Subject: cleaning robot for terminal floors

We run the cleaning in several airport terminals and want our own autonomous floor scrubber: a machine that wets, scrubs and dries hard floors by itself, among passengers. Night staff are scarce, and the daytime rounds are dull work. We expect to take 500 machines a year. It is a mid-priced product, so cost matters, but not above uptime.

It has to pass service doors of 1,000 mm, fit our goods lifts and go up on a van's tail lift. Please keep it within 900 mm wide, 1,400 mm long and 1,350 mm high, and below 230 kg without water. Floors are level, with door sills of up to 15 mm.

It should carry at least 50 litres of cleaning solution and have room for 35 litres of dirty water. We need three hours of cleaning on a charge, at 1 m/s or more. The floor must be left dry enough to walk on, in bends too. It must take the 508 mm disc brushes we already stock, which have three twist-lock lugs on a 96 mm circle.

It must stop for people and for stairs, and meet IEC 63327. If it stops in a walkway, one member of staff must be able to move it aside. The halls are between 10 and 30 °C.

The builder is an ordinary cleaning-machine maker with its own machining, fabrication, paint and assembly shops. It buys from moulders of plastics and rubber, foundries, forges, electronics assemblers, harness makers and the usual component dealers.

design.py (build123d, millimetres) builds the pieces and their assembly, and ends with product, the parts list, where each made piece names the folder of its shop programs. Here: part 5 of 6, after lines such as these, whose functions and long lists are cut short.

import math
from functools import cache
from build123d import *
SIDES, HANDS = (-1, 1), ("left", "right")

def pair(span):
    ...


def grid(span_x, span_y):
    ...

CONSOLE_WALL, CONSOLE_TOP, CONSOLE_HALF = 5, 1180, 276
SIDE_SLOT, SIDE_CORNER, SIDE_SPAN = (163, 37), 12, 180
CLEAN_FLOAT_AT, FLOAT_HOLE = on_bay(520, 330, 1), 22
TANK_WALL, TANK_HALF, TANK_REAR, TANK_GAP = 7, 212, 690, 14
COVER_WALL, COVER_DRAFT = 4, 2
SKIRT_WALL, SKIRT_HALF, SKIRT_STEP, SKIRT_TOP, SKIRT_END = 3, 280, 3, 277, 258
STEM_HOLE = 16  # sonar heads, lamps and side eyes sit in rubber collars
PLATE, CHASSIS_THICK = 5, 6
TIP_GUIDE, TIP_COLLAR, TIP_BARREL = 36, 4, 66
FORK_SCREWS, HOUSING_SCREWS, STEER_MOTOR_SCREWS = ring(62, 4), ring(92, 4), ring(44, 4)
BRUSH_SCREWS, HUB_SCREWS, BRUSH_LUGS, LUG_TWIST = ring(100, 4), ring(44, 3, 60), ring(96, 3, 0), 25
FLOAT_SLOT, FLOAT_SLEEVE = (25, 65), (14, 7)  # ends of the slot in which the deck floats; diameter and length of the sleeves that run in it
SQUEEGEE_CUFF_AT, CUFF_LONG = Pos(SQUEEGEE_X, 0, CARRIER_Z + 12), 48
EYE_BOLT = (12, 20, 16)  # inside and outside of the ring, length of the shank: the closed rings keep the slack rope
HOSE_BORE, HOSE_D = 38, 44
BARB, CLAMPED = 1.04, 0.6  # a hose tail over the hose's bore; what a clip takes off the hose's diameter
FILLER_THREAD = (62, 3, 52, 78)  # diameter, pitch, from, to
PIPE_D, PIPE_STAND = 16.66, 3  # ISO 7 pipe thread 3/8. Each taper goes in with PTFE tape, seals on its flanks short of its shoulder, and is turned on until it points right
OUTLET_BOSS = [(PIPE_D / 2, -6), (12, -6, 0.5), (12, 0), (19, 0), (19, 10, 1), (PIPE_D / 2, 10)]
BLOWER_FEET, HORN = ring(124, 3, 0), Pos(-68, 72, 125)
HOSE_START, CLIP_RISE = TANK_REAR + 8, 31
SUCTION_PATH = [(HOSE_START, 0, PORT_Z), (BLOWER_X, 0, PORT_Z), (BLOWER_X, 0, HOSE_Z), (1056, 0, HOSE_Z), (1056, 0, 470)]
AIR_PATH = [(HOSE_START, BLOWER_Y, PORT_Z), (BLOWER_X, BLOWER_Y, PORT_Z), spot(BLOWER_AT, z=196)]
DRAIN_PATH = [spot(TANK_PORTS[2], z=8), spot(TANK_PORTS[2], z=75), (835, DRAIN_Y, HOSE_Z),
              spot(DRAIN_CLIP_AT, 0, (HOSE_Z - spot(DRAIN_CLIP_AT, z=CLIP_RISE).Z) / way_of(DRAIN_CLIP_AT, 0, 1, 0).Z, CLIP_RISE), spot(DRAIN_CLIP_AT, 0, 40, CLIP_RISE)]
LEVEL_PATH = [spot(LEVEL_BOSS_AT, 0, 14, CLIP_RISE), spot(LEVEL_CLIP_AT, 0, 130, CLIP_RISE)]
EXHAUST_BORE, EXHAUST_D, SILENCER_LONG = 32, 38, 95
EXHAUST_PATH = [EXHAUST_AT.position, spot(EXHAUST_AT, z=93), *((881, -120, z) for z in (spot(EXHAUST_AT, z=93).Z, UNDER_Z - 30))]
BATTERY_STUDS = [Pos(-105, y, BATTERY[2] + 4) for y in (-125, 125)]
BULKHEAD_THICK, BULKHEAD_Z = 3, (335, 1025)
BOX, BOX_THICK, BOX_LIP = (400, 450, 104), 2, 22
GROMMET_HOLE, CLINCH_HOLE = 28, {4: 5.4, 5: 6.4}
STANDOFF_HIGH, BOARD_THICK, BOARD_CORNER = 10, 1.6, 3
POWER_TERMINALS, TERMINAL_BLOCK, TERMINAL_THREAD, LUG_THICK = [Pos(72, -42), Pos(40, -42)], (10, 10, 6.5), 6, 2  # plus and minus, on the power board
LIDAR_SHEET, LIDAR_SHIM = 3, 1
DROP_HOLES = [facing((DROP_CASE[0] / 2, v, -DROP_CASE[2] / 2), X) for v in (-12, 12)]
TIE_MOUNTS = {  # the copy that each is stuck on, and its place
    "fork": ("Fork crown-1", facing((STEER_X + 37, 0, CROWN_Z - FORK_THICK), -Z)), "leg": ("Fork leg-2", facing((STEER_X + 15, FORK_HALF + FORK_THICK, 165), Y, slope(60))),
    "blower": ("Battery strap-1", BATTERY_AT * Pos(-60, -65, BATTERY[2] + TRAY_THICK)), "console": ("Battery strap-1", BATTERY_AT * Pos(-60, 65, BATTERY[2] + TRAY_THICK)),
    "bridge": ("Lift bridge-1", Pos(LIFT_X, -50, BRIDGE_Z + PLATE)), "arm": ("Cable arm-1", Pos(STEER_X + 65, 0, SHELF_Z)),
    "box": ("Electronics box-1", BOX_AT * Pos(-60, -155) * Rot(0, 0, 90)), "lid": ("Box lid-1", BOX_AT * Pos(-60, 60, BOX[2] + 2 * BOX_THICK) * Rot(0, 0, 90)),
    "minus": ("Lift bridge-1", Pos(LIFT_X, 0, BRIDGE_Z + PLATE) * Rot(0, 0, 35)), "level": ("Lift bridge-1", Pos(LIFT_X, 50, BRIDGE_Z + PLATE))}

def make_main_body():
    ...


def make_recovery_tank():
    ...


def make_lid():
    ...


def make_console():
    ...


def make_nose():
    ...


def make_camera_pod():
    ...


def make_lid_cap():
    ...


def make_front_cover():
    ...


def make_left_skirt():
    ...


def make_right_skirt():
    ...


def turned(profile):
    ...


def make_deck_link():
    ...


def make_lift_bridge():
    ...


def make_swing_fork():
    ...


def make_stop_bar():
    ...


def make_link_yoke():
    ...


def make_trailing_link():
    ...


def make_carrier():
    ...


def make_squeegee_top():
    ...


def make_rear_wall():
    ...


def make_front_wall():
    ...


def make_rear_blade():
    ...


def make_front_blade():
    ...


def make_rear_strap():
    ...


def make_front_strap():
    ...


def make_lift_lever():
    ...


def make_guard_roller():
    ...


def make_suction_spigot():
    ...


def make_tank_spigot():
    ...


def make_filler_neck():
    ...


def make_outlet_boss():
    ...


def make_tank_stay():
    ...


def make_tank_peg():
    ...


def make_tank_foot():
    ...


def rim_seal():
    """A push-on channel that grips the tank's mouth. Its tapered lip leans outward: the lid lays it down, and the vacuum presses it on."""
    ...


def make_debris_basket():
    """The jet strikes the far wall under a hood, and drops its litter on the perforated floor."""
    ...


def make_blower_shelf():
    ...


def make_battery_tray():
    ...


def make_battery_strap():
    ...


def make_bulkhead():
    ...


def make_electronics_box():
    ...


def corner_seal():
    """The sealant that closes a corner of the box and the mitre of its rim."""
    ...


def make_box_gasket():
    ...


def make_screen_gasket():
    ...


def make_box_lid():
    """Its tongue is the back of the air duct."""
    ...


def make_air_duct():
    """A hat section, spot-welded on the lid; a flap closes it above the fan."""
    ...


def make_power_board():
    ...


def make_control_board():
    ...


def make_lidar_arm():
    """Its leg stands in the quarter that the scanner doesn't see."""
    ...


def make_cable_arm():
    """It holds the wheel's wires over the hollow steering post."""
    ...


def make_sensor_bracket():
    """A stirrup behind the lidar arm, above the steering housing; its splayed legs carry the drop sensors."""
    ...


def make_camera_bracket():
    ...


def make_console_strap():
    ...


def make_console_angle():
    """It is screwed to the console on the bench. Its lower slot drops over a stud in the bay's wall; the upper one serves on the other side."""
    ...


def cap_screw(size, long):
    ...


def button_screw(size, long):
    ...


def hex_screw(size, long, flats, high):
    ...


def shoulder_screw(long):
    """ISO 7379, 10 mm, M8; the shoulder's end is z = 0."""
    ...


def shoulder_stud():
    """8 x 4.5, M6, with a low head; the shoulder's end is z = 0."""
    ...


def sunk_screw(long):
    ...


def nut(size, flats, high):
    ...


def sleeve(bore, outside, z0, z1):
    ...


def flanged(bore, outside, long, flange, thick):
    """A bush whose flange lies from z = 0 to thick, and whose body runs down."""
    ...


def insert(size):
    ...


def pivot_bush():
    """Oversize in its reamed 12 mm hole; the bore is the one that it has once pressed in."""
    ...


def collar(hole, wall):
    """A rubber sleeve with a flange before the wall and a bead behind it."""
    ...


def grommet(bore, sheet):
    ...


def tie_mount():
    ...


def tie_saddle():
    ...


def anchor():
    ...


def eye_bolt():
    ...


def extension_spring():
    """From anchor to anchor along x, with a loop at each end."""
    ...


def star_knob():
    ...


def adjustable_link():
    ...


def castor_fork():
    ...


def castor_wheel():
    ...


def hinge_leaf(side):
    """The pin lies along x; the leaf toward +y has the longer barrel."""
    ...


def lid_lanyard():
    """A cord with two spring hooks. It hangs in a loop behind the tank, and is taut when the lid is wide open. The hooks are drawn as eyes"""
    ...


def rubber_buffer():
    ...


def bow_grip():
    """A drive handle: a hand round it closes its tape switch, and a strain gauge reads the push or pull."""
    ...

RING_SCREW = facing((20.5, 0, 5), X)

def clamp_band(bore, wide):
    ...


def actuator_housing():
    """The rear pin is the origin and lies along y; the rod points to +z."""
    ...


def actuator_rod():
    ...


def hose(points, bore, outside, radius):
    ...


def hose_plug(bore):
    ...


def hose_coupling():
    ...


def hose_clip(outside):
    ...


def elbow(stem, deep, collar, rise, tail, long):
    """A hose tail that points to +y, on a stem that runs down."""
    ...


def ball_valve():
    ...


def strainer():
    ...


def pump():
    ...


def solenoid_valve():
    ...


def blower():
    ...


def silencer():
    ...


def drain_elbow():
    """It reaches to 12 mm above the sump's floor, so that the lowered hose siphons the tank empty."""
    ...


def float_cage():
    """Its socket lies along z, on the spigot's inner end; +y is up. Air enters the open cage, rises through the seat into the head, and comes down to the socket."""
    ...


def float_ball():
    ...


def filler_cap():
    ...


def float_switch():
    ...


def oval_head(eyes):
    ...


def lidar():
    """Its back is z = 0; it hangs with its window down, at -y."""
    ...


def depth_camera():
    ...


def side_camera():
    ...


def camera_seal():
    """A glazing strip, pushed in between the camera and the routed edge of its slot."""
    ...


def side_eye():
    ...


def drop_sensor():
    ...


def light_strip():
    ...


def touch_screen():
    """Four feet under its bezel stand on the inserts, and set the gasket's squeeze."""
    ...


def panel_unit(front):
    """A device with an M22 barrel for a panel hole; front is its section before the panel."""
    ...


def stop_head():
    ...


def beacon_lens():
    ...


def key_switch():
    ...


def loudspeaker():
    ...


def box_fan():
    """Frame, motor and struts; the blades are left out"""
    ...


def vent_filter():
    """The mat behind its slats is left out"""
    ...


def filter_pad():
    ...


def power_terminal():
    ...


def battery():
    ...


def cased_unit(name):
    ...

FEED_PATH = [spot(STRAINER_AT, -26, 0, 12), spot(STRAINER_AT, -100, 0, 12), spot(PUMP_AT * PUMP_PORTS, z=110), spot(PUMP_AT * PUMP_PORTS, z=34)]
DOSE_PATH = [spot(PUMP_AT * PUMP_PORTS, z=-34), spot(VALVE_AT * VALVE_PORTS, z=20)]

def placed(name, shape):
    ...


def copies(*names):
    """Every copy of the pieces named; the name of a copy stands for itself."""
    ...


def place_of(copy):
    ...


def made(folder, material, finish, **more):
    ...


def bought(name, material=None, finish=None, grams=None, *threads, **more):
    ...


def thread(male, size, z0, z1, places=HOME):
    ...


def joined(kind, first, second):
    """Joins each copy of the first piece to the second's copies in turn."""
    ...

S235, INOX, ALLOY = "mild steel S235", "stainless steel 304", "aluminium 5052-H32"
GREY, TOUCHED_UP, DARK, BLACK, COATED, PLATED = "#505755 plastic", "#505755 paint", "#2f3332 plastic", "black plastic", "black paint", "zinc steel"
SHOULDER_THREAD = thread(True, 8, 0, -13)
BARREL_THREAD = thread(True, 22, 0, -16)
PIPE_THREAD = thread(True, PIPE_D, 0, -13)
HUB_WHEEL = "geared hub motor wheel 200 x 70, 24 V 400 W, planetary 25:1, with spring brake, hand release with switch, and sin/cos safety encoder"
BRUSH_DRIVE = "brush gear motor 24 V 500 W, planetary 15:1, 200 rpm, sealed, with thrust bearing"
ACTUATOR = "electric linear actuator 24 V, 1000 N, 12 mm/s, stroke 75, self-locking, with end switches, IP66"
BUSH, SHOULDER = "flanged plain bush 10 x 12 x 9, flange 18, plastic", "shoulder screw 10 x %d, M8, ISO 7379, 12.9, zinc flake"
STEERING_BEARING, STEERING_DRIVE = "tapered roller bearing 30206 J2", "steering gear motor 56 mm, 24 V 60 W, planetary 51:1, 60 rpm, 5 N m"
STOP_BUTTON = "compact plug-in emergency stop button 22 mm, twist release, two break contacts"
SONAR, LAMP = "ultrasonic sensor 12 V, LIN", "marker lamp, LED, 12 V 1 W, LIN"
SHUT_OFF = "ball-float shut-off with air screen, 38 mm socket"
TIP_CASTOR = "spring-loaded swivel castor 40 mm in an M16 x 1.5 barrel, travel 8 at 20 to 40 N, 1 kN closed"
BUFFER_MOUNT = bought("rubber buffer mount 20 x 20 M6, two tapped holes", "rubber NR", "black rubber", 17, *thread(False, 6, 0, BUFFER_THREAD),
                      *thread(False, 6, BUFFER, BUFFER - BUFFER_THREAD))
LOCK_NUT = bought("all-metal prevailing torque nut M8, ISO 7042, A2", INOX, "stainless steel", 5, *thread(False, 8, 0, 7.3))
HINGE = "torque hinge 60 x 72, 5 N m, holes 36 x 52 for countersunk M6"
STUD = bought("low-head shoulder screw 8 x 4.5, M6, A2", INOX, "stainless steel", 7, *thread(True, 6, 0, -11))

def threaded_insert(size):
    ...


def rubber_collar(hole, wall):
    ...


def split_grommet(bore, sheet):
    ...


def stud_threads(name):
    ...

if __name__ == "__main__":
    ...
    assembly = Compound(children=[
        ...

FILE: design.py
        *placed("Nozzle", elbow(12, 8, 16, 12, 10, 24)),  # Nozzle
        *placed("Nozzle nut", nut(12, 17, 5)),  # Nozzle nut
        *placed("Deck link", make_deck_link()),  # Deck link

        *placed("Deck bush", pivot_bush()),  # Deck bush
        *placed("Hanger pin", shoulder_screw(10)),  # Hanger pin
        *placed("Hanger nut", nut(8, 13, 7.3)),  # Hanger nut
        *placed("Deck pin", shoulder_screw(10)),  # Deck pin
        *placed("Deck nut", nut(8, 14, 6.5)),  # Deck nut
        *placed("Lift bridge", make_lift_bridge()),  # Lift bridge
        *placed("Bridge screw", cap_screw(6, 12)),  # Bridge screw
        *placed("Actuator", actuator_housing()),  # Actuator
        *placed("Actuator rod", actuator_rod()),  # Actuator rod
        *placed("Clevis pin", shoulder_screw(30)),  # Clevis pin
        *placed("Clevis nut", nut(8, 13, 7.3)),  # Clevis nut
        *placed("Float sleeve", sleeve(10.2, FLOAT_SLEEVE[0], 0, FLOAT_SLEEVE[1])),  # Float sleeve
        *placed("Lift bolt", cap_screw(10, 50)),  # Lift bolt
        *placed("Lift nut", nut(10, 16, 11.4)),  # Lift nut
        *placed("Swing bush", pivot_bush()),  # Swing bush
        *placed("Swing fork", make_swing_fork()),  # Swing fork
        *placed("Stop bar", make_stop_bar()),  # Stop bar
        *placed("Link yoke", make_link_yoke()),  # Link yoke
        *placed("Swing pin", shoulder_screw(50)),  # Swing pin
        *placed("Swing nut", nut(8, 13, 7.3)),  # Swing nut
        *placed("Trailing link", make_trailing_link()),  # Trailing link
        *placed("Trailing bush", pivot_bush()),  # Trailing bush
        *placed("Pitch link", adjustable_link()),  # Pitch link
        *placed("Yoke pin", shoulder_screw(10)),  # Yoke pin
        *placed("Yoke nut", nut(8, 13, 7.3)),  # Yoke nut
        *placed("Carrier", make_carrier()),  # Carrier
        *placed("Carrier pin", shoulder_screw(10)),  # Carrier pin
        *placed("Carrier nut", nut(8, 13, 7.3)),  # Carrier nut
        *placed("Squeegee top", make_squeegee_top()),  # Squeegee top
        *placed("Rear wall", make_rear_wall()),  # Rear wall
        *placed("Front wall", make_front_wall()),  # Front wall
        *placed("Rear blade", make_rear_blade()),  # Rear blade
        *placed("Front blade", make_front_blade()),  # Front blade
        *placed("Rear strap", make_rear_strap()),  # Rear strap
        *placed("Front strap", make_front_strap()),  # Front strap
        *placed("Blade screw", button_screw(5, 10)),  # Blade screw
        *placed("Suction spigot", make_suction_spigot()),  # Suction spigot
        *placed("Star knob", star_knob()),  # Star knob
        *placed("Squeegee castor fork", castor_fork()),  # Squeegee castor fork
        *placed("Squeegee castor wheel", castor_wheel()),  # Squeegee castor wheel
        *placed("Height nut", nut(10, 16, 5)),  # Height nut
        *placed("Castor lock nut", nut(10, 16, 8.4)),  # Castor lock nut
        *placed("Guard roller", make_guard_roller()),  # Guard roller
        *placed("Roller pin", shoulder_screw(10)),  # Roller pin
        *placed("Anchor", anchor()),  # Anchor
        *placed("Eye bolt", eye_bolt()),  # Eye bolt
        *placed("Eye bolt nut", nut(5, 8, 6.2)),  # Eye bolt nut
        *placed("Centring spring", extension_spring()),  # Centring spring
        *placed("Lift lever", make_lift_lever()),  # Lift lever
        *placed("Lever bush", pivot_bush()),  # Lever bush
        *placed("Lever pin", shoulder_screw(10)),  # Lever pin
        *placed("Eye pin", shoulder_screw(25)),  # Eye pin
        *placed("Main body", make_main_body()),  # Main body
        *placed("Body insert M8", insert(8)),  # Body insert M8
        *placed("Body insert M6", insert(6)),  # Body insert M6
        *placed("Body insert M5", insert(5)),  # Body insert M5
        *placed("Body washer", sleeve(8.4, 24, 0, 2)),  # Body washer
        *placed("Body bolt", cap_screw(8, 20)),  # Body bolt
        *placed("Filler neck", make_filler_neck()),  # Filler neck
        *placed("Filler cap", filler_cap()),  # Filler cap
        *placed("Outlet boss", make_outlet_boss()),  # Outlet boss
        *placed("Tank stay", make_tank_stay()),  # Tank stay
        *placed("Shut-off valve", ball_valve()),  # Shut-off valve
        *placed("Strainer", strainer()),  # Strainer
        *placed("Pump", pump()),  # Pump
        *placed("Solenoid valve", solenoid_valve()),  # Solenoid valve
        *placed("Pump screw", button_screw(5, 8)),  # Pump screw
        *placed("Feed hose", hose(FEED_PATH, 10, 14, 80)),  # Feed hose
        *placed("Dosing hose", hose(DOSE_PATH, 10, 14, 0)),  # Dosing hose
        *placed("Level elbow", elbow(PIPE_D, 13, 20, CLIP_RISE - OUTLET_BOSS[-1][1] - PIPE_STAND, 12, 30)),  # Level elbow
        *placed("Level hose", hose(LEVEL_PATH, 12, 16, 0)),  # Level hose
        *placed("Ear clamp", sleeve(14 - CLAMPED, 15, 0, 7)),  # Ear clamp
        *placed("Level clamp", sleeve(16 - CLAMPED, 17, 0, 7)),  # Level clamp
        *placed("Level plug", hose_plug(12)),  # Level plug
        *placed("Level clip", hose_clip(16)),  # Level clip
        *placed("Drain clip", hose_clip(HOSE_D)),  # Drain clip
        *placed("Clip screw", button_screw(5, 12)),  # Clip screw
        *placed("Float switch", float_switch()),  # Float switch
        *placed("Float collar", collar(FLOAT_HOLE, TANK_WALL)),  # Float collar
        *placed("Recovery tank", make_recovery_tank()),  # Recovery tank
        *placed("Tank insert", insert(6)),  # Tank insert
        *placed("Tank foot", make_tank_foot()),  # Tank foot
        *placed("Foot screw", button_screw(6, 12)),  # Foot screw
        *placed("Ledge screw", button_screw(6, 12)),  # Ledge screw
        *placed("Tank peg", make_tank_peg()),  # Tank peg
        *placed("Peg screw", button_screw(8, 16)),  # Peg screw
        *placed("Tank spigot", make_tank_spigot()),  # Tank spigot
        *placed("Float cage", float_cage()),  # Float cage
        *placed("Float ball", float_ball()),  # Float ball
        *placed("Drain elbow", drain_elbow()),  # Drain elbow
        *placed("Debris basket", make_debris_basket()),  # Debris basket
        *placed("Basket insert", sleeve(5, 6, -TANK_WALL, 0)),  # Basket insert
        *placed("Basket screw", turned([(0, -10), (2.5, -10, 0.4), (2.5, 0), (5, 0), (5, 7.5), (10, 7.5), (10, 11.5, 0.5), (0, 11.5)])),  # Basket screw
        *placed("Lid gasket", rim_seal()),  # Lid gasket
        *placed("Suction hose", hose(SUCTION_PATH, HOSE_BORE, HOSE_D, 60)),  # Suction hose
        *placed("Hose coupling", hose_coupling()),  # Hose coupling
        *placed("Squeegee cuff", sleeve(HOSE_BORE, HOSE_D, 0, CUFF_LONG)),  # Squeegee cuff
        *placed("Cuff clamp", clamp_band(HOSE_D - CLAMPED, 12)),  # Cuff clamp
        *placed("Air hose", hose(AIR_PATH, HOSE_BORE, HOSE_D, 55)),  # Air hose
        *placed("Drain hose", hose(DRAIN_PATH, HOSE_BORE, HOSE_D, 36)),  # Drain hose
        *placed("Drain plug", hose_plug(HOSE_BORE)),  # Drain plug
        *placed("Hose clamp", clamp_band(HOSE_D - CLAMPED, 12)),  # Hose clamp
        *placed("Blower shelf", make_blower_shelf()),  # Blower shelf
        *placed("Shelf screw", button_screw(5, 12)),  # Shelf screw
        *placed("Blower buffer", rubber_buffer()),  # Blower buffer
        *placed("Blower", blower()),  # Blower
        *placed("Blower screw", button_screw(6, 8)),  # Blower screw
        *placed("Silencer", silencer()),  # Silencer
        *placed("Exhaust hose", hose(EXHAUST_PATH, EXHAUST_BORE, EXHAUST_D, 45)),  # Exhaust hose
        *placed("Exhaust clamp", clamp_band(EXHAUST_D - CLAMPED, 12)),  # Exhaust clamp
        *placed("Lid", make_lid()),  # Lid
        *placed("Lid insert M6", insert(6)),  # Lid insert M6
        *placed("Lid insert M5", insert(5)),  # Lid insert M5
        *placed("Lid cap", make_lid_cap()),  # Lid cap
        *placed("Cap washer", sleeve(5.3, 15, 0, 2)),  # Cap washer
        *placed("Cap screw", button_screw(5, 14)),  # Cap screw
        *placed("Hinge foot", hinge_leaf(1)),  # Hinge foot
        *placed("Hinge leaf", hinge_leaf(-1)),  # Hinge leaf
        *placed("Hinge screw", sunk_screw(16)),  # Hinge screw
        *placed("Lid lanyard", lid_lanyard()),  # Lid lanyard
        *placed("Lanyard screw", shoulder_stud()),  # Lanyard screw
        *placed("Console", make_console()),  # Console
        *placed("Console insert M6", insert(6)),  # Console insert M6
        *placed("Console insert M5", insert(5)),  # Console insert M5
        *placed("Console insert M4", insert(4)),  # Console insert M4
        *placed("Console strap", make_console_strap()),  # Console strap
        *placed("Console angle", make_console_angle()),  # Console angle
        *placed("Console screw", button_screw(6, 12)),  # Console screw
        *placed("Angle screw", hex_screw(6, 12, 10, 4)),  # Angle screw
        *placed("Console stud", shoulder_stud()),  # Console stud
        *placed("Grip", bow_grip()),  # Grip
        *placed("Grip screw", cap_screw(6, 16)),  # Grip screw
        *placed("Grip collar", collar(STEM_HOLE, CONSOLE_WALL)),  # Grip collar
        *placed("Screen gasket", make_screen_gasket()),  # Screen gasket
        *placed("Touch screen", touch_screen()),  # Touch screen
        *placed("Screen screw", button_screw(4, 14)),  # Screen screw
        *placed("Side camera", side_camera()),  # Side camera
        *placed("Camera seal", camera_seal()),  # Camera seal
        *placed("Camera washer", sleeve(4.1, 9, 0, 0.8)),  # Camera washer
        *placed("Side camera screw", button_screw(4, 12)),  # Side camera screw
        *placed("Side eye", side_eye()),  # Side eye
        *placed("Eye collar", collar(STEM_HOLE, CONSOLE_WALL)),  # Eye collar
        *placed("Stop button", panel_unit([(20, 0), (20, 10, 2), (0, 10)])),  # Stop button
        *placed("Stop button head", stop_head()),  # Stop button head
        *placed("Key switch", key_switch()),  # Key switch
        *placed("Charge socket", panel_unit([(16, 0), (16, 12, 1.5), (0, 12)])),  # Charge socket
        *placed("Loudspeaker", loudspeaker()),  # Loudspeaker
        *placed("Beacon", panel_unit([(33, 0), (33, 10), (0, 10)])),  # Beacon
        *placed("Beacon lens", beacon_lens()),  # Beacon lens
        *placed("Panel nut", nut(22, 27, 5)),  # Panel nut
        *placed("Nose", make_nose()),  # Nose
        *placed("Nose screw", button_screw(5, 10)),  # Nose screw
        *placed("Camera pod", make_camera_pod()),  # Camera pod
        *placed("Depth camera", depth_camera()),  # Depth camera
        *placed("Camera bracket", make_camera_bracket()),  # Camera bracket
        *placed("Camera nut", flanged(4, CLINCH_HOLE[4], 0.9, 7.9, 2)),  # Camera nut
        *placed("Camera screw", cap_screw(3, 6)),  # Camera screw
        *placed("Window screw", button_screw(4, 10)),  # Window screw
        *placed("Light strip", light_strip()),  # Light strip
        *placed("Front cover", make_front_cover()),  # Front cover
        *placed("Cover screw", button_screw(5, 10)),  # Cover screw
        *placed("Left skirt", make_left_skirt()),  # Left skirt
        *placed("Right skirt", make_right_skirt()),  # Right skirt
        *placed("Skirt screw", button_screw(5, 10)),  # Skirt screw
        *placed("Cover collar", collar(STEM_HOLE, COVER_WALL)),  # Cover collar
        *placed("Skirt collar", collar(STEM_HOLE, SKIRT_WALL)),  # Skirt collar
        *placed("Front sonar", oval_head(True)),  # Front sonar
        *placed("Side sonar", oval_head(True)),  # Side sonar
        *placed("Front lamp", oval_head(False)),  # Front lamp
        *placed("Side lamp", oval_head(False)),  # Side lamp
        *placed("Rear collar", collar(STEM_HOLE, CHASSIS_THICK)),  # Rear collar
        *placed("Rear sonar", oval_head(True)),  # Rear sonar
        *placed("Drop sensor", drop_sensor()),  # Drop sensor
        *placed("Sensor bracket", make_sensor_bracket()),  # Sensor bracket
        *placed("Drop sensor screw", button_screw(4, 8)),  # Drop sensor screw
        *placed("Lidar arm", make_lidar_arm()),  # Lidar arm
        *placed("Lidar shim", sleeve(5.3, 15, 0, LIDAR_SHIM)),  # Lidar shim
        *placed("Lidar foot screw", button_screw(5, 10)),  # Lidar foot screw
        *placed("Lidar", lidar()),  # Lidar
        *placed("Lidar screw", button_screw(5, 10)),  # Lidar screw
        *placed("Cable arm", make_cable_arm()),  # Cable arm
        *placed("Arm screw", button_screw(5, 12)),  # Arm screw
        *placed("Battery tray", make_battery_tray()),  # Battery tray
        *placed("Battery", battery()),  # Battery
        *placed("Battery strap", make_battery_strap()),  # Battery strap
        *placed("Tray screw", cap_screw(6, 10)),  # Tray screw
        *placed("Bulkhead", make_bulkhead()),  # Bulkhead
        *placed("Bulkhead nut M5", flanged(5, CLINCH_HOLE[5], 0.9, 8.7, 2)),  # Bulkhead nut M5
        *placed("Bulkhead nut M4", flanged(4, CLINCH_HOLE[4], 0.9, 7.9, 2)),  # Bulkhead nut M4
        *placed("Bulkhead washer", sleeve(6.4, 18, 0, 1.6)),  # Bulkhead washer
        *placed("Bulkhead screw", button_screw(6, 16)),  # Bulkhead screw
        *placed("Box buffer", rubber_buffer()),  # Box buffer
        *placed("Electronics box", make_electronics_box()),  # Electronics box
        *placed("Corner sealant", corner_seal()),  # Corner sealant
        *placed("Box washer", sleeve(6.4, 12, 0, 0.5)),  # Box washer
        *placed("Box screw", button_screw(6, 8)),  # Box screw
        *placed("Clinch nut", flanged(4, CLINCH_HOLE[4], 0.9, 7.9, 2)),  # Clinch nut
        *placed("Standoff", sleeve(3, 4.2, 0, STANDOFF_HIGH)),  # Standoff
        *placed("Power board", make_power_board()),  # Power board
        *placed("Power terminal", power_terminal()),  # Power terminal
        *placed("Lug washer", sleeve(5.3, 10, 0, 0.5)),  # Lug washer
        *placed("Lug screw", cap_screw(5, 8)),  # Lug screw
        *placed("Lug cap", turned([(4.05, 0), (7, 0), (7, 7, 2), (0, 7), (0, 5), (4.05, 5)])),  # Lug cap
        *placed("Control board", make_control_board()),  # Control board
        *placed("Board screw", cap_screw(3, 6)),  # Board screw
        *placed("Computer", cased_unit("computer")),  # Computer
        *placed("Converter", cased_unit("converter")),  # Converter
        *placed("Safety relay", cased_unit("relay")),  # Safety relay
        *placed("Traction drive", cased_unit("drive")),  # Traction drive
        *placed("Modem", cased_unit("modem")),  # Modem
        *placed("Main fuse", cased_unit("fuse")),  # Main fuse
        *placed("Contactor", cased_unit("contactor")),  # Contactor
        *placed("Terminal nut", nut(8, 13, 7.3)),  # Terminal nut
        *placed("Terminal cap", turned([(7.2, 0), (9, 0), (9, 15, 2), (0, 15), (0, 13), (7.2, 13)])),  # Terminal cap
        *placed("Box unit screw", button_screw(4, 8)),  # Box unit screw
        *placed("Wall unit screw", button_screw(4, 10)),  # Wall unit screw
        *placed("Supply grommet", grommet(9, BOX_THICK)),  # Supply grommet
        *placed("Plus grommet", grommet(9, BOX_THICK)),  # Plus grommet
        *placed("Battery grommet", grommet(9, BULKHEAD_THICK)),  # Battery grommet
        *placed("Loads grommet", grommet(12, BOX_THICK)),  # Loads grommet
        *placed("Console grommet", grommet(12, BOX_THICK)),  # Console grommet
        *placed("Drive grommet", grommet(12, BOX_THICK)),  # Drive grommet
        *placed("Base grommet", grommet(10, BOX_THICK)),  # Base grommet
        *placed("Nose grommet", grommet(10, BOX_THICK)),  # Nose grommet
        *placed("Pump grommet", grommet(7, CHASSIS_THICK)),  # Pump grommet
        *placed("Sensor grommet", grommet(5, CHASSIS_THICK)),  # Sensor grommet
        *placed("Wheel grommet", grommet(20, PLATE)),  # Wheel grommet
        *placed("Box gasket", make_box_gasket()),  # Box gasket
        *placed("Box lid", make_box_lid()),  # Box lid
        *placed("Fan nut", flanged(4, CLINCH_HOLE[4], 0.9, 7.9, 2)),  # Fan nut
        *placed("Air duct", make_air_duct()),  # Air duct
        *placed("Inlet filter", filter_pad()),  # Inlet filter
        *placed("Fan", box_fan()),  # Fan
        *placed("Fan screw", cap_screw(4, 30)),  # Fan screw
        *placed("Outlet filter", vent_filter()),  # Outlet filter
        *placed("Filter screw", button_screw(4, 14)),  # Filter screw
        *placed("Box lid screw", button_screw(4, 10)),  # Box lid screw
        *placed("Tie mount", tie_mount()),  # Tie mount
        *placed("Tie saddle", tie_saddle()),  # Tie saddle
        *placed("Saddle screw", button_screw(5, 8)),  # Saddle screw
    ])

    pieces = {
        "Chassis": made("chassis", S235, COATED),
        "Bumper post": made("bumper_post", S235, COATED),
        "Bumper cheek": made("bumper_cheek", S235, COATED),
        "Bumper plate": made("bumper_plate", S235, COATED),
        "Axle hanger": made("axle_hanger", S235, COATED),
        "Axle beam": made("axle_beam", S235, COATED),
        "Stub axle": made("stub_axle", "structural steel S355", COATED),
        "Cross member": made("cross_member", S235, COATED),
        "Link hanger": made("link_hanger", S235, COATED),
        "Swing block": made("swing_block", S235, COATED),
        "Lever guide": made("lever_guide", S235, COATED),
        "Lever post": made("lever_post", S235, COATED),
        "Actuator post": made("actuator_post", S235, COATED),
        "Safety edge": bought("hollow rubber safety edge 16 x 30 with contact strip and 8k2 end resistor, 4 mm to switch, 16 mm overtravel", "rubber EPDM", "black rubber", 330),
        "Castor shelf": made("castor_shelf", S235, COATED),
        "Tip castor barrel": bought(TIP_CASTOR, PLATED, PLATED, 60, *thread(True, 16, TIP_COLLAR, 28)),
        "Tip castor fork": bought(TIP_CASTOR, PLATED, "blackened steel", 65),
        "Tip castor wheel": bought(TIP_CASTOR, "PA6", "#3a3c3c plastic", 22),
        "Tip castor nut": bought("ISO4035 M16x1.5", INOX),
        "Wheel hub": made("wheel_hub", "PA6-GF30", "#c9cbc8 plastic"),
        "Tyre": made("tyre", "rubber", "#77797a plastic"),
        "Wheel bearing outer": bought("BEARING 6204"),  # sealed on both sides
        "Wheel bearing inner": bought("BEARING 6204"),
        "Wheel spacer": made("wheel_spacer", S235, PLATED),
        "Wheel washer": bought("large washer M8, ISO 7093", PLATED, PLATED, 6),
        "Wheel screw": bought("ISO7380 M8x16"),
        "Hub cap": bought("push-in hub cap for a 47 mm bore", "PP", "#8d908e plastic", 6),
        "Steering housing": made("steering_housing", "aluminium 6061-T6", "aluminium"),
        "Housing screw": bought("ISO4762 M6x14"),
        "Steering cup": bought(STEERING_BEARING, "bearing steel", "steel", 76),
        "Steering cone": bought(STEERING_BEARING, "bearing steel", "steel", 154),
        "Steering seal": bought("shaft seal 40 x 62 x 7", "rubber NBR", "black rubber", 18),
        "Steering post": made("steering_post", "steel C45", PLATED),
        "Steering gear": made("steering_gear", "steel C45", "blackened steel"),
        "Fork crown": made("fork_crown", S235, COATED),
        "Fork leg": made("fork_leg", "structural steel S355", COATED),
        "Fork screw": bought("ISO4762 M8x30"),
        "Stop pin": bought("ISO4762 M8x12"),
        "Stop screw": bought("ISO4762 M8x16"),
        "Stop nut": LOCK_NUT,
        "Gear guard": made("gear_guard", INOX, "stainless steel"),
        "Guard screw": bought("ISO7380 M5x8", INOX),
        "Bearing nut": bought("self-locking bearing nut KM6, M30 x 1.5", "steel", "steel", 45, *thread(False, 30, 0, 7)),
        "Encoder ring": bought("absolute magnetic encoder ring 25 x 54", "aluminium", "blackened steel", 55, *thread(False, 5, -8, 6, [RING_SCREW])),
        "Ring screw": bought("ISO4026 M5x8"),
        "Encoder reader": bought("absolute encoder read head, 5 V, SSI", "aluminium", BLACK, 20, *thread(False, 3, 0, 7, pair(24))),
        "Encoder bracket": made("encoder_bracket", ALLOY, "aluminium"),
        "Reader screw": bought("ISO4762 M3x8"),
        "Bracket washer": bought("ISO7089 M5"),
        "Bracket screw": bought("ISO7380 M5x10"),
        "Steering motor": bought(STEERING_DRIVE, "steel", "steel", 1700, *thread(False, 5, 0, 10, STEER_MOTOR_SCREWS)),
        "Steering motor shaft": bought(STEERING_DRIVE, "steel", "steel", 35),
        "Steering motor screw": bought("ISO4762 M5x12"),
        "Steering pinion": made("steering_pinion", "steel C45", "blackened steel"),
        "Pinion screw": bought("ISO4026 M6x8"),
        "Drive motor": bought(HUB_WHEEL, "steel", "steel", 5200, *thread(True, 16, 48, 66, [Pos(), Rot(180, 0, 0)])),
        "Release lever": bought(HUB_WHEEL, "steel", "#8c1d18 paint", 65),
        "Drive hub": bought(HUB_WHEEL, "aluminium", "aluminium", 1900),
        "Drive tyre": bought(HUB_WHEEL, "polyurethane", "#77797a plastic", 730),
        "Axle nut": bought("ISO4035 M16x1.5"),
        "Deck pan": made("deck_pan", "steel DC01", COATED),
        "Splash skirt": bought("flexible strip brush, TPE back 16 x 3, nylon bristles 0.15 x 35, cut to length", "TPE", "#7d2b26 plastic", 140),
        "Skirt band": bought("worm-drive clamp band 522 x 12", INOX, "blackened steel", 160),
        "Deck bracket": made("deck_bracket", S235, COATED),
        "Clevis": made("clevis", S235, COATED),
        "Lift cheek": made("lift_cheek", S235, COATED),
        "Brush motor": bought(BRUSH_DRIVE, "steel", COATED, 8200, *thread(False, 8, 0, 16, BRUSH_SCREWS)),
        "Brush motor shaft": bought(BRUSH_DRIVE, "steel", "steel", 230, *thread(False, 8, -44.5, -26)),
        "Brush motor screw": bought("ISO4762 M8x20", INOX),
        "Shaft key": bought("parallel key 6 x 6 x 25, DIN 6885 A", "steel C45", "steel", 7),
        "Brush hub": made("brush_hub", "stainless steel 303", "stainless steel"),
        "Drive plate": made("drive_plate", INOX, "stainless steel"),
        "Plate screw": bought("ISO4762 M6x16", INOX),
        "Shaft screw": bought("ISO4762 M8x20", INOX),
        "Brush catch": bought("brush retaining clip, spring strip 14 x 0.8", "stainless spring steel 301", "stainless steel", 5, flexible=True),
        "Catch screw": bought("ISO7380 M4x5", INOX),
        "Brush back": bought("disc brush 508 mm, three-lug twist lock", "PP", BLACK, 2400),
        "Bristles": bought("disc brush 508 mm, three-lug twist lock", "PP", "#2a2626 plastic", 700),
        "Nozzle": bought("bulkhead elbow M12 x 1.5 with 10 mm hose tail", "PP", BLACK, 6, *thread(True, 12, 0, -8)),
        "Nozzle nut": bought("nylon gland nut M12 x 1.5", "PA6", BLACK, 1, *thread(False, 12, 0, 5)),
        "Deck link": made("deck_link", S235, COATED),
        "Deck bush": bought(BUSH, "acetal (POM)", "#c8b04a plastic", 1),
        "Hanger pin": bought(SHOULDER % 10, "steel", PLATED, 20, *SHOULDER_THREAD),
        "Hanger nut": LOCK_NUT,
        "Deck pin": bought(SHOULDER % 10, "steel", PLATED, 20, *SHOULDER_THREAD),
        "Deck nut": bought("hexagon weld nut M8, DIN 929", S235, COATED, 5, *thread(False, 8, 0, 6.5)),
        "Lift bridge": made("lift_bridge", S235, COATED),
        "Bridge screw": bought("ISO4762 M6x12"),
        "Actuator": bought(ACTUATOR, "aluminium", "aluminium", 850),
        "Actuator rod": bought(ACTUATOR, INOX, "stainless steel", 180),
        "Clevis pin": bought(SHOULDER % 30, "steel", PLATED, 33, *SHOULDER_THREAD),
        "Clevis nut": LOCK_NUT,
        "Float sleeve": bought("spacer sleeve 10.2 x 14 x 7", INOX, "stainless steel", 4),
        "Lift bolt": bought("ISO4762 M10x50", INOX),
        "Lift nut": bought("ISO7040 M10", INOX),
        "Swing bush": bought(BUSH, "acetal (POM)", "#c8b04a plastic", 1),
        "Swing fork": made("swing_fork", S235, COATED),
        "Stop bar": made("stop_bar", "structural steel S355", COATED),
        "Link yoke": made("link_yoke", S235, COATED),
        "Swing pin": bought(SHOULDER % 50, "steel", PLATED, 45, *SHOULDER_THREAD),
        "Swing nut": LOCK_NUT,
        "Trailing link": made("trailing_link", S235, PLATED),
        "Trailing bush": bought(BUSH, "acetal (POM)", "#c8b04a plastic", 1),
        "Pitch link": bought("turnbuckle link M8 with two 10 mm eyes and lock nuts", INOX, "stainless steel", 140),
        "Yoke pin": bought(SHOULDER % 10, "steel", PLATED, 20, *SHOULDER_THREAD),
        "Yoke nut": LOCK_NUT,
        "Carrier": made("carrier", INOX, "stainless steel"),
        "Carrier pin": bought(SHOULDER % 10, "steel", PLATED, 20, *SHOULDER_THREAD),
        "Carrier nut": LOCK_NUT,
        "Squeegee top": made("squeegee_top", INOX, "stainless steel"),
        "Rear wall": made("rear_wall", INOX, "stainless steel"),
        "Front wall": made("front_wall", INOX, "stainless steel"),
        "Rear blade": made("rear_blade", "rubber", "#b9b29a plastic"),
        "Front blade": made("front_blade", "rubber", "#b9b29a plastic"),
        "Rear strap": made("rear_strap", INOX, "stainless steel"),
        "Front strap": made("front_strap", INOX, "stainless steel"),
        "Blade screw": bought("ISO7380 M5x10", INOX),
        "Suction spigot": made("suction_spigot", INOX, "stainless steel"),
        "Star knob": bought("star knob 40, M8x16 stud, DIN 6336", "PA6", BLACK, 29, *thread(True, 8, 0, -16)),
        "Squeegee castor fork": bought("rigid stem castor 40 mm, M10", PLATED, PLATED, 50, *thread(True, 10, 0, 25)),
        "Squeegee castor wheel": bought("rigid stem castor 40 mm, M10", "PA6", "#3a3c3c plastic", 22),
        "Height nut": bought("ISO4035 M10", INOX),
        "Castor lock nut": bought("ISO4032 M10", INOX),
        "Guard roller": made("guard_roller", "acetal (POM)", "#d4d4cf plastic"),
        "Roller pin": bought(SHOULDER % 10, "steel", PLATED, 20, *SHOULDER_THREAD),
        "Anchor": bought("grooved spring post M5, A2-70", INOX, "stainless steel", 7, *thread(True, 5, 0, -5)),
        "Eye bolt": bought("collar eye bolt M5 x 16, eye 12, A2", INOX, "stainless steel", 9, *thread(True, 5, 0, -EYE_BOLT[2])),
        "Eye bolt nut": bought("ISO7040 M5", INOX),
        "Centring spring": bought("extension spring 1.4 x 13.4, free length 200, 0.32 N/mm", "stainless spring steel 301", "stainless steel", 30),
        "Lift lever": made("lift_lever", S235, PLATED),
        "Lever bush": bought(BUSH, "acetal (POM)", "#c8b04a plastic", 1),
        "Lever pin": bought(SHOULDER % 10, "steel", PLATED, 20, *SHOULDER_THREAD),
        "Eye pin": bought(SHOULDER % 25, "steel", PLATED, 30, *SHOULDER_THREAD),
        "Main body": made("main_body", "HDPE", GREY),
        "Body insert M8": threaded_insert(8),
        "Body insert M6": threaded_insert(6),
        "Body insert M5": threaded_insert(5),
        "Body washer": bought("large washer M8, ISO 7093, A2", INOX, "stainless steel", 6),
        "Body bolt": bought("ISO4762 M8x20", INOX),
        "Filler neck": made("filler_neck", "HDPE", DARK),
        "Filler cap": bought("vented tank cap M62 x 3", "PP", BLACK, 90, *thread(False, FILLER_THREAD[0], *FILLER_THREAD[2:])),
        "Outlet boss": made("outlet_boss", "HDPE", DARK),
        "Tank stay": made("tank_stay", "HDPE", DARK),
        "Shut-off valve": bought("ball valve, 10 mm bore, taper thread R 3/8 with PTFE tape, and Rp 3/8", "PP", BLACK, 45, *PIPE_THREAD, *thread(False, PIPE_D, 56, 43)),
        "Strainer": bought("bowl strainer 80 mesh, taper thread R 3/8 with PTFE tape, 10 mm hose tail", "PP", "#d4d4cf plastic", 60, *PIPE_THREAD),
        "Pump": bought("diaphragm pump 24 V 30 W, 1.5 l/min", "PP", BLACK, 650),
        "Solenoid valve": bought("solenoid water valve 24 V 8 W, normally shut", "PA6", BLACK, 160),
        "Pump screw": bought("ISO7380 M5x8", INOX),
        "Feed hose": bought("silicone hose 14 x 10", "silicone", "clear", 28, tube=14),
        "Dosing hose": bought("silicone hose 14 x 10, short", "silicone", "clear", 10, tube=14),
        "Level elbow": bought("elbow, taper thread R 3/8 with PTFE tape, 12 mm hose tail", "PP", BLACK, 12, *PIPE_THREAD),
        "Level hose": bought("silicone hose 16 x 12", "silicone", "clear", 45, tube=16),
        "Ear clamp": bought("stepless ear clamp 14", INOX, "stainless steel", 2),
        "Level clamp": bought("stepless ear clamp 16", INOX, "stainless steel", 2),
        "Level plug": bought("vented hose plug 12", "PP", BLACK, 6),
        "Level clip": bought("pipe clip 16", "PP", BLACK, 6),
        "Drain clip": bought("pipe clip 44", "PP", BLACK, 8),
        "Clip screw": bought("ISO7380 M5x12", INOX),
        "Float switch": bought("side-entry float switch", "PP", BLACK, 20),
        "Float collar": rubber_collar(FLOAT_HOLE, TANK_WALL),
        "Recovery tank": made("recovery_tank", "HDPE", GREY),
        "Tank insert": threaded_insert(6),
        "Tank foot": made("tank_foot", INOX, "stainless steel"),
        "Foot screw": bought("ISO7380 M6x12", INOX),
        "Ledge screw": bought("ISO7380 M6x12", INOX),
        "Tank peg": made("tank_peg", "stainless steel 303", "stainless steel"),
        "Peg screw": bought("ISO7380 M8x16", INOX),
        "Tank spigot": made("tank_spigot", "HDPE", DARK),
        "Float cage": bought(SHUT_OFF, "PP", "#d4d4cf plastic", 130),
        "Float ball": bought(SHUT_OFF, "PP", "white plastic", 12),
        "Drain elbow": bought("pick-up elbow, 38 mm socket", "PP", "#d4d4cf plastic", 35),
        "Debris basket": made("debris_basket", INOX, "stainless steel"),
        "Basket insert": bought("INSERT M5x7"),
        "Basket screw": bought("knurled thumb screw M5 x 10, A2", INOX, "stainless steel", 15, *thread(True, 5, 0, -10)),
        "Lid gasket": bought("push-on edge seal with a 28 mm lip, EPDM 60 Shore A, for a 7 mm wall", "rubber EPDM", "black rubber", 170),
        "Suction hose": bought("wire-reinforced suction hose, 38 mm bore", "rubber EPDM", "black rubber", 330, tube=HOSE_D),
        "Hose coupling": bought("screw-on hose coupling for 38 mm hose", "PP", BLACK, 20),
        "Squeegee cuff": bought("cuffed end of a stretch suction hose on spring wire, 38 mm bore, 250 to 750 long", "rubber EPDM", "black rubber", 22, tube=HOSE_D),
        "Cuff clamp": bought("worm-drive hose clip 32-50", INOX, "stainless steel", 24),
        "Air hose": bought("wire-reinforced air hose, 38 mm bore", "rubber EPDM", "black rubber", 85, tube=HOSE_D),
        "Drain hose": bought("corrugated drain hose, 38 mm bore", "rubber EPDM", "black rubber", 320, tube=HOSE_D),
        "Drain plug": bought("drain hose plug 38", "PP", BLACK, 25),
        "Hose clamp": bought("worm-drive hose clip 32-50", INOX, "stainless steel", 24),
        "Blower shelf": made("blower_shelf", ALLOY, "aluminium"),
        "Shelf screw": bought("ISO7380 M5x12", INOX),
        "Blower buffer": BUFFER_MOUNT,
        "Blower": bought("two-stage bypass vacuum blower 24 V 400 W, 13 kPa", "steel", PLATED, 2400, *thread(False, 32, 0, 5, [HORN])),
        "Blower screw": bought("ISO7380 M6x8"),
        "Silencer": bought("foam-lined exhaust silencer, M32 x 1.5 to 32 mm hose", "PP", BLACK, 70, *thread(True, 32, 0, 12)),
        "Exhaust hose": bought("wire-reinforced exhaust hose, 32 mm bore", "rubber EPDM", "black rubber", 170, tube=EXHAUST_D),
        "Exhaust clamp": bought("worm-drive hose clip 25-40", INOX, "stainless steel", 22),
        "Lid": made("lid", "HDPE", GREY),
        "Lid insert M6": threaded_insert(6),
        "Lid insert M5": threaded_insert(5),
        "Lid cap": made("lid_cap", "ABS", GREY),
        "Cap washer": bought("thick washer M5, DIN 7349, A2", INOX, "blackened steel", 2.4),
        "Cap screw": bought("ISO7380 M5x14", INOX, finish="blackened steel"),
        "Hinge foot": bought(HINGE, "zinc", COATED, 125),
        "Hinge leaf": bought(HINGE, "zinc", COATED, 83),
        "Hinge screw": bought("ISO10642 M6x16", INOX, finish="blackened steel"),
        "Lid lanyard": bought("lanyard of braided cord 3 mm, 2 kN, with two spring hooks", "polyester cord", BLACK, 8),
        "Lanyard screw": STUD,
        "Console": made("console", "HDPE", GREY),
        "Console insert M6": threaded_insert(6),
        "Console insert M5": threaded_insert(5),
        "Console insert M4": threaded_insert(4),
        "Console strap": made("console_strap", S235, COATED),
        "Console angle": made("console_angle", S235, COATED),
        "Console screw": bought("ISO7380 M6x12", INOX, finish="blackened steel"),
        "Angle screw": bought("ISO4017 M6x12", INOX),
        "Console stud": STUD,
        "Grip": bought("force-sensing drive handle 150, for M6, 3.3 V, with hold-to-run contact, IP65", "PA6-GF30", BLACK, 140),
        "Grip screw": bought("ISO4762 M6x16", INOX),
        "Grip collar": rubber_collar(STEM_HOLE, CONSOLE_WALL),
        "Screen gasket": made("screen_gasket", "foam", "black rubber"),
        "Touch screen": bought("10.1 inch touch monitor with USB hub and amplifier, USB-C, 12 W, front IP65", "glass", "#14171a plastic", 900),
        "Screen screw": bought("ISO7380 M4x14", INOX, finish="blackened steel"),
        "Side camera": bought("wide-base stereo depth camera, USB, 3 W, front IP65", "aluminium", BLACK, 280, *thread(False, 4, 0, -8, pair(SIDE_SPAN))),
        "Camera seal": bought("glazing strip 2.2 x 5.5, EPDM, cut to length", "rubber EPDM", "black rubber", 6),
        "Camera washer": bought("nylon sealing washer M4", "PA6", BLACK, 0.1),
        "Side camera screw": bought("ISO7380 M4x12", INOX, finish="blackened steel"),
        "Side eye": bought("flush wide-angle camera, USB, 1 W", "ABS", BLACK, 20),
        "Eye collar": rubber_collar(STEM_HOLE, CONSOLE_WALL),
        "Stop button": bought(STOP_BUTTON, "PA6", DARK, 40, *BARREL_THREAD),
        "Stop button head": bought(STOP_BUTTON, "PA6", "#8c1d18 plastic", 15),
        "Key switch": bought("compact plug-in key switch 22 mm, 24 V 10 A", "zinc", "chrome", 60, *BARREL_THREAD),
        "Charge socket": bought("charging socket 22 mm with cap, 2 poles, 30 A, and a pilot contact that the plug opens", "PA6", BLACK, 35, *BARREL_THREAD),
        "Loudspeaker": bought("sealed panel loudspeaker 8 ohm 3 W", "ABS", BLACK, 70, *BARREL_THREAD),
        "Beacon": bought("amber flashing beacon 24 V 3 W", "ABS", BLACK, 50, *BARREL_THREAD),
        "Beacon lens": bought("amber flashing beacon 24 V 3 W", "PC", "#e8731a plastic", 40),
        "Panel nut": bought("panel nut M22 x 1.5", "PA6", BLACK, 2, *thread(False, 22, 0, 5)),
        "Nose": made("nose", "ABS", GREY),
        "Nose screw": bought("ISO7380 M5x10", INOX, finish=TOUCHED_UP),
        "Camera pod": made("camera_pod", "ABS", DARK),
        "Depth camera": bought("depth camera, USB, 2 W", "aluminium", BLACK, 70, *thread(False, 3, -22, -16, pair(45))),
        "Camera bracket": made("camera_bracket", ALLOY, "aluminium"),
        "Camera nut": bought("CLINCH M4"),
        "Camera screw": bought("ISO4762 M3x6"),
        "Window screw": bought("ISO7380 M4x10", INOX, finish="blackened steel"),
        "Light strip": bought("status light strip 24 V 3 W, self-adhesive", "PC", "#9fb4c8 plastic", 25),
        "Front cover": made("front_cover", "ABS", GREY),
        "Cover screw": bought("ISO7380 M5x10", INOX, finish=TOUCHED_UP),
        "Left skirt": made("left_skirt", "ABS", GREY),
        "Right skirt": made("right_skirt", "ABS", GREY),
        "Skirt screw": bought("ISO7380 M5x10", INOX, finish=TOUCHED_UP),
        "Cover collar": rubber_collar(STEM_HOLE, COVER_WALL),
        "Skirt collar": rubber_collar(STEM_HOLE, SKIRT_WALL),
        "Front sonar": bought(SONAR, "ABS", BLACK, 18),
        "Side sonar": bought(SONAR, "ABS", BLACK, 18),
        "Front lamp": bought(LAMP, "PC", "white plastic", 12),
        "Side lamp": bought(LAMP, "PC", "white plastic", 12),
        "Rear collar": rubber_collar(STEM_HOLE, CHASSIS_THICK),
        "Rear sonar": bought(SONAR, "ABS", BLACK, 18),
        "Drop sensor": bought("safety time-of-flight distance sensor 24 V 1 W, 2 m, two OSSD outputs, IP67", "ABS", BLACK, 50, *thread(False, 4, 0, -8, DROP_HOLES)),
        "Sensor bracket": made("sensor_bracket", ALLOY, "black paint"),
        "Drop sensor screw": bought("ISO7380 M4x8"),
        "Lidar arm": made("lidar_arm", S235, COATED),
        "Lidar shim": bought("laminated shim washer 5.3 x 15 x 1, layers of 0.05", INOX, "stainless steel", 1),
        "Lidar foot screw": bought("ISO7380 M5x10", INOX),
        "Lidar": bought("2D safety lidar 24 V 4 W, 4 m protective field, two field sets, two OSSD outputs, Ethernet", "aluminium", BLACK, 250, *thread(False, 5, 0, 8, grid(44, 36))),
        "Lidar screw": bought("ISO7380 M5x10"),
        "Cable arm": made("cable_arm", ALLOY, "aluminium"),
        "Arm screw": bought("ISO7380 M5x12"),
        "Battery tray": made("battery_tray", S235, COATED),
        "Battery": bought("LiFePO4 battery 25.6 V 173 Ah, 120 A, with BMS on CAN, thermistor, enable input, fused 30 A charge port and fused 10 A outlet", "ABS", "#24405e plastic", 32000,
                          *thread(True, 8, 0, 14, BATTERY_STUDS)),
        "Battery strap": made("battery_strap", S235, COATED),
        "Tray screw": bought("ISO4762 M6x10"),
        "Bulkhead": made("bulkhead", S235, COATED),
        "Bulkhead nut M5": bought("CLINCH M5"),
        "Bulkhead nut M4": bought("CLINCH M4"),
        "Bulkhead washer": bought("large washer M6, ISO 7093, A2", INOX, "stainless steel", 3),
        "Bulkhead screw": bought("ISO7380 M6x16", INOX),
        "Box buffer": BUFFER_MOUNT,

        "Electronics box": made("electronics_box", ALLOY, "aluminium"),
        "Corner sealant": bought("polyurethane seam sealant, one bead", "polyurethane", "#8d908e plastic", 4),
        "Box washer": bought("DIN137 M6", INOX),
        "Box screw": bought("ISO7380 M6x8", INOX),
        "Clinch nut": bought("CLINCH M4"),
        "Standoff": bought("STANDOFF M3x10"),
        "Power board": made("power_board", "FR4", "green"),
        "Power terminal": bought("solder terminal with M5 thread, 85 A, REDCUBE 74650195", "brass", "brass", 4, *thread(False, 5, TERMINAL_BLOCK[2] - TERMINAL_THREAD, TERMINAL_BLOCK[2])),
        "Lug washer": bought("DIN137 M5", INOX),
        "Lug screw": bought("ISO4762 M5x8", INOX),
        "Lug cap": bought("push-on insulating cap for an M5 socket head", "rubber EPDM", "black rubber", 1),
        "Control board": made("control_board", "FR4", "green"),
        "Board screw": bought("ISO4762 M3x6", INOX),
        "Computer": bought("fanless navigation computer with inertial unit, 12 V 45 W", "aluminium", "blackened steel", 900),
        "Converter": bought("DC converter 24 V to 12 V, 100 W", "aluminium", "aluminium", 180),
        "Safety relay": bought("configurable two-channel safety relay 24 V with safety-edge, OSSD and feedback inputs", "PA6", "#d9b310 plastic", 220),
        "Traction drive": bought("servo drive 24 V 20 A, 40 A peak, CAN, with separate logic supply, safe torque off, safe brake output, and two-channel safe speed and direction outputs", "aluminium", "blackened steel", 480),
        "Modem": bought("LTE and Wi-Fi modem with aerial, USB, 3 W", "ABS", BLACK, 80),
        "Main fuse": bought("bolt-down fuse 80 A in its holder", "PA6", BLACK, 90, *stud_threads("fuse")),
        "Contactor": bought("DC contactor 100 A with mirror contact, 24 V coil with suppressor", "PA6", BLACK, 380, *stud_threads("contactor")),
        "Terminal nut": LOCK_NUT,
        "Terminal cap": bought("push-on insulating cap for an M8 nut", "rubber EPDM", "black rubber", 2),
        "Box unit screw": bought("ISO7380 M4x8", INOX),
        "Wall unit screw": bought("ISO7380 M4x10"),
        "Supply grommet": split_grommet(9, BOX_THICK),
        "Plus grommet": split_grommet(9, BOX_THICK),
        "Battery grommet": split_grommet(9, BULKHEAD_THICK),
        "Loads grommet": split_grommet(12, BOX_THICK),
        "Console grommet": split_grommet(12, BOX_THICK),
        "Drive grommet": split_grommet(12, BOX_THICK),
        "Base grommet": split_grommet(10, BOX_THICK),
        "Nose grommet": split_grommet(10, BOX_THICK),
        "Pump grommet": split_grommet(7, CHASSIS_THICK),
        "Sensor grommet": split_grommet(5, CHASSIS_THICK),
        "Wheel grommet": split_grommet(20, PLATE),
        "Box gasket": made("box_gasket", "foam", "black rubber"),
        "Box lid": made("box_lid", ALLOY, "aluminium"),
        "Fan nut": bought("CLINCH M4"),
        "Air duct": made("air_duct", ALLOY, "aluminium"),
        "Inlet filter": bought("reticulated filter foam 30 ppi, 12 thick, with a peel-off adhesive edge", "foam", "black rubber", 1),
        "Fan": bought("axial fan 80 x 80 x 25, 24 V 3 W, 70 m3/h, 60 Pa", "PBT-GF30", BLACK, 85),
        "Fan screw": bought("ISO4762 M4x30", INOX),
        "Outlet filter": bought("slatted outlet filter 80 mm with mat", "ABS", BLACK, 25),
        "Filter screw": bought("ISO7380 M4x14", INOX),
        "Box lid screw": bought("ISO7380 M4x10", INOX),
        "Tie mount": bought("self-adhesive cable tie mount 19 x 19", "PA6", BLACK, 1),
        "Tie saddle": bought("screw-on cable tie saddle, M5", "PA6", BLACK, 1),
        "Saddle screw": bought("ISO7380 M5x8", INOX),
    }

    bodies = {
        "chassis": ["Chassis-1"],
        "left tip fork": copies("Tip castor fork-1"),
        "right tip fork": copies("Tip castor fork-2"),
        "left tip castor": copies("Tip castor wheel-1"),
        "right tip castor": copies("Tip castor wheel-2"),
        "left wheel": copies("Wheel hub-1", "Tyre-1", "Wheel bearing outer-1", "Wheel bearing outer-3", "Hub cap-1"),
        "right wheel": copies("Wheel hub-2", "Tyre-2", "Wheel bearing outer-2", "Wheel bearing outer-4", "Hub cap-2"),
        "fork": copies("Steering cone", "Steering post", "Steering gear", "Fork crown", "Fork leg", "Fork screw", "Stop pin", "Bearing nut", "Encoder ring", "Ring screw",
            "Drive motor", "Release lever", "Axle nut", "Tie mount-1", "Tie mount-2"),
        "pinion": copies("Steering motor shaft", "Steering pinion", "Pinion screw"),
        "drive wheel": copies("Drive hub", "Drive tyre"),
        "deck": copies("Deck pan", "Splash skirt", "Skirt band", "Deck bracket", "Lift cheek", "Brush motor", "Brush motor screw", "Nozzle", "Nozzle nut", "Deck pin", "Deck nut"),
        "brush": copies("Brush motor shaft", "Shaft key", "Brush hub", "Drive plate", "Plate screw", "Shaft screw", "Brush catch", "Catch screw", "Brush back", "Bristles"),
        "left lower link": copies("Deck link-1", "Deck bush-1", "Deck bush-5"),
        "right lower link": copies("Deck link-2", "Deck bush-2", "Deck bush-6"),
        "left upper link": copies("Deck link-3", "Deck bush-3", "Deck bush-7"),
        "right upper link": copies("Deck link-4", "Deck bush-4", "Deck bush-8"),
        "deck actuator": copies("Actuator-1"),
        "tail actuator": copies("Actuator-2"),
        "deck rod": copies("Actuator rod-1", "Float sleeve", "Lift bolt", "Lift nut"),
        "tail rod": copies("Actuator rod-2"),
        "yoke": copies("Swing fork", "Stop bar", "Link yoke", "Swing pin", "Swing nut", "Yoke pin", "Yoke nut"),
        "left trailing link": copies("Trailing link-1", "Trailing bush-1", "Trailing bush-3"),
        "right trailing link": copies("Trailing link-2", "Trailing bush-2", "Trailing bush-4"),
        "left pitch link": copies("Pitch link-1"),
        "right pitch link": copies("Pitch link-2"),
        "squeegee": copies("Carrier", "Carrier pin", "Carrier nut", "Squeegee top", "Rear wall", "Front wall", "Rear blade", "Front blade", "Rear strap", "Front strap",
            "Blade screw", "Suction spigot", "Squeegee cuff", "Cuff clamp", "Star knob", "Squeegee castor fork", "Height nut", "Castor lock nut", "Roller pin", "Anchor-3", "Anchor-4",
            "Eye bolt-2", "Eye bolt nut-2"),
        "left castor": copies("Squeegee castor wheel-1"),
        "right castor": copies("Squeegee castor wheel-2"),
        "left roller": copies("Guard roller-1"),
        "right roller": copies("Guard roller-2"),
        "float": copies("Float ball"),
        "lever": copies("Eye bolt-1", "Eye bolt nut-1", "Lift lever", "Lever bush", "Eye pin-1"),
        "lid": copies("Lid", "Lid insert M6", "Lid insert M5", "Lid cap", "Cap washer", "Cap screw", "Hinge leaf", "Hinge screw-1", "Hinge screw-3", "Hinge screw-5", "Hinge screw-7",
            "Hinge screw-9", "Hinge screw-11", "Lanyard screw-1"),
    }

    clamped_hoses = ("Suction", "Air", "Drain", "Air")
    eared_hoses = list(zip(copies("Ear clamp", "Level clamp"), ("Feed", "Feed", "Dosing", "Dosing", "Level")))
    joins = [
        *(j for name in ("Cross member", "Bumper post", "Axle hanger", "Link hanger", "Lever post", "Actuator post", "Lever guide") for j in joined("weld", name, "Chassis")),
        *joined("weld", "Bumper post", "Bumper plate"), *joined("weld", "Axle hanger", "Axle beam"), *joined("weld", "Stub axle", "Axle hanger"),
        *joined("weld", "Swing block", "Axle beam"), *joined("weld", "Lift cheek", "Deck bracket"), *joined("weld", "Clevis", "Lift bridge"), *joined("weld", "Deck nut", "Deck bracket"),
        *joined("weld", "Stop bar", "Swing fork"), *joined("weld", "Link yoke", "Stop bar"), *(j for name in ("Chassis", "Cross member", "Bumper plate") for j in joined("weld", "Bumper cheek", name)),
        *(j for name in ("Rear wall", "Front wall", "Suction spigot") for j in joined("weld", name, "Squeegee top")),
        *joined("weld", "Castor shelf", "Bumper post"), *joined("weld", "Castor shelf", "Bumper cheek"), *joined("weld", "Tank stay", "Main body"),
        *joined("weld", "Fork leg", "Fork crown"), *joined("weld", "Filler neck", "Main body"), *joined("weld", "Outlet boss", "Main body"), *joined("weld", "Tank spigot", "Recovery tank"),
        *joined("overmould", "Tyre", "Wheel hub"), *joined("press", "Wheel bearing outer", "Wheel hub"), *joined("press", "Hub cap", "Wheel hub"),
        *joined("press", "Steering cup", "Steering housing"), *joined("press", "Steering seal", "Steering housing"), *joined("press", "Steering cone-1", "Steering post"),
        *joined("press", "Deck bush", "Deck link"), *joined("press", "Trailing bush", "Trailing link"),
        *joined("press", "Swing bush", "Swing block"), *joined("press", "Lever bush", "Lift lever"),
        *joined("clamp", "Skirt band", "Splash skirt"), *joined("press", "Splash skirt", "Deck pan"),  # it is the band that presses the skirt on the pan
        *joined("press", "Standoff", "Electronics box"), *joined("press", "Clinch nut", "Electronics box"), *joined("glue", "Corner sealant", "Electronics box"),
        *(j for size in (4, 5) for j in joined("press", f"Bulkhead nut M{size}", "Bulkhead")), *([copy, f"Camera bracket-{k // 2 + 1}", "press"] for k, copy in enumerate(copies("Camera nut"))),
        *(j for size in (5, 6, 8) for j in joined("press", f"Body insert M{size}", "Main body")), *(j for size in (5, 6) for j in joined("press", f"Lid insert M{size}", "Lid")),
        *(j for size in (4, 5, 6) for j in joined("press", f"Console insert M{size}", "Console")),
        *joined("press", "Float collar-1", "Main body"), *joined("press", "Float collar-2", "Recovery tank"), *joined("press", "Float switch", "Float collar"),
        # These two sockets slip on by hand, and their clips close them
        *joined("press", "Float cage", "Tank spigot-2"), *joined("clamp", "Hose clamp-5", "Float cage"), *joined("press", "Drain elbow", "Tank spigot-3"), *joined("clamp", "Hose clamp-6", "Drain elbow"),
        *joined("press", "Basket insert", "Recovery tank"), *joined("press", "Tank insert", "Recovery tank"),
        *([f"Hose clamp-{k + 1}", f"{name} hose-1", "clamp"] for k, name in enumerate(clamped_hoses)),
        *([f"{name} hose-1", f"Tank spigot-{k + 1}", "press"] for k, name in enumerate(clamped_hoses[:3])), *joined("press", "Air hose", "Blower"),
        *([copy, f"{name} hose-1", "clamp"] for copy, name in eared_hoses), *joined("press", "Exhaust hose", "Silencer"), *joined("clamp", "Exhaust clamp", "Exhaust hose"),
        *joined("press", "Hose coupling", "Suction hose"), *joined("press", "Squeegee cuff", "Suction spigot"), *joined("clamp", "Cuff clamp", "Squeegee cuff"),
        *joined("press", "Feed hose", "Strainer"), *joined("press", "Feed hose", "Pump"), *joined("press", "Dosing hose", "Pump"), *joined("press", "Dosing hose", "Solenoid valve"),
        *joined("press", "Level hose", "Level elbow"), *joined("press", "Level plug", "Level hose"), *joined("press", "Drain plug", "Drain hose"),
        *joined("press", "Cover collar", "Front cover"), *(j for name in ("Eye collar", "Grip collar", "Camera seal") for j in joined("press", name, "Console")),
        *([unit, seat, "press"] for unit, seat in zip(copies("Front sonar", "Front lamp", "Side sonar", "Side lamp", "Side eye"), copies("Cover collar", "Skirt collar", "Eye collar"))),
        *([copy, "Left skirt-1" if place_of(copy).position.Y < 0 else "Right skirt-1", "press"] for copy in copies("Skirt collar")),
        *joined("press", "Rear collar", "Chassis"), *joined("press", "Rear sonar", "Rear collar"),
        *joined("glue", "Camera pod", "Nose"), *joined("glue", "Light strip", "Nose"), *joined("glue", "Safety edge", "Bumper plate"),
        *joined("press", "Fan nut", "Box lid"), *joined("weld", "Air duct", "Box lid"), *joined("glue", "Inlet filter", "Box lid"),
        *joined("solder", "Power terminal", "Power board"), *joined("press", "Lug cap", "Lug screw"),
        *joined("press", "Lid gasket", "Recovery tank"), *joined("press", "Terminal cap", "Terminal nut"), *joined("glue", "Box gasket", "Electronics box"),
        *([copy, base, "glue"] for copy, (base, _) in zip(copies("Tie mount"), TIE_MOUNTS.values())),
    ]

    deck_links = [f"{hand} {height} link" for height in ("lower", "upper") for hand in HANDS]
    tail_links = [f"{hand} {kind} link" for kind in ("trailing", "pitch") for hand in HANDS]
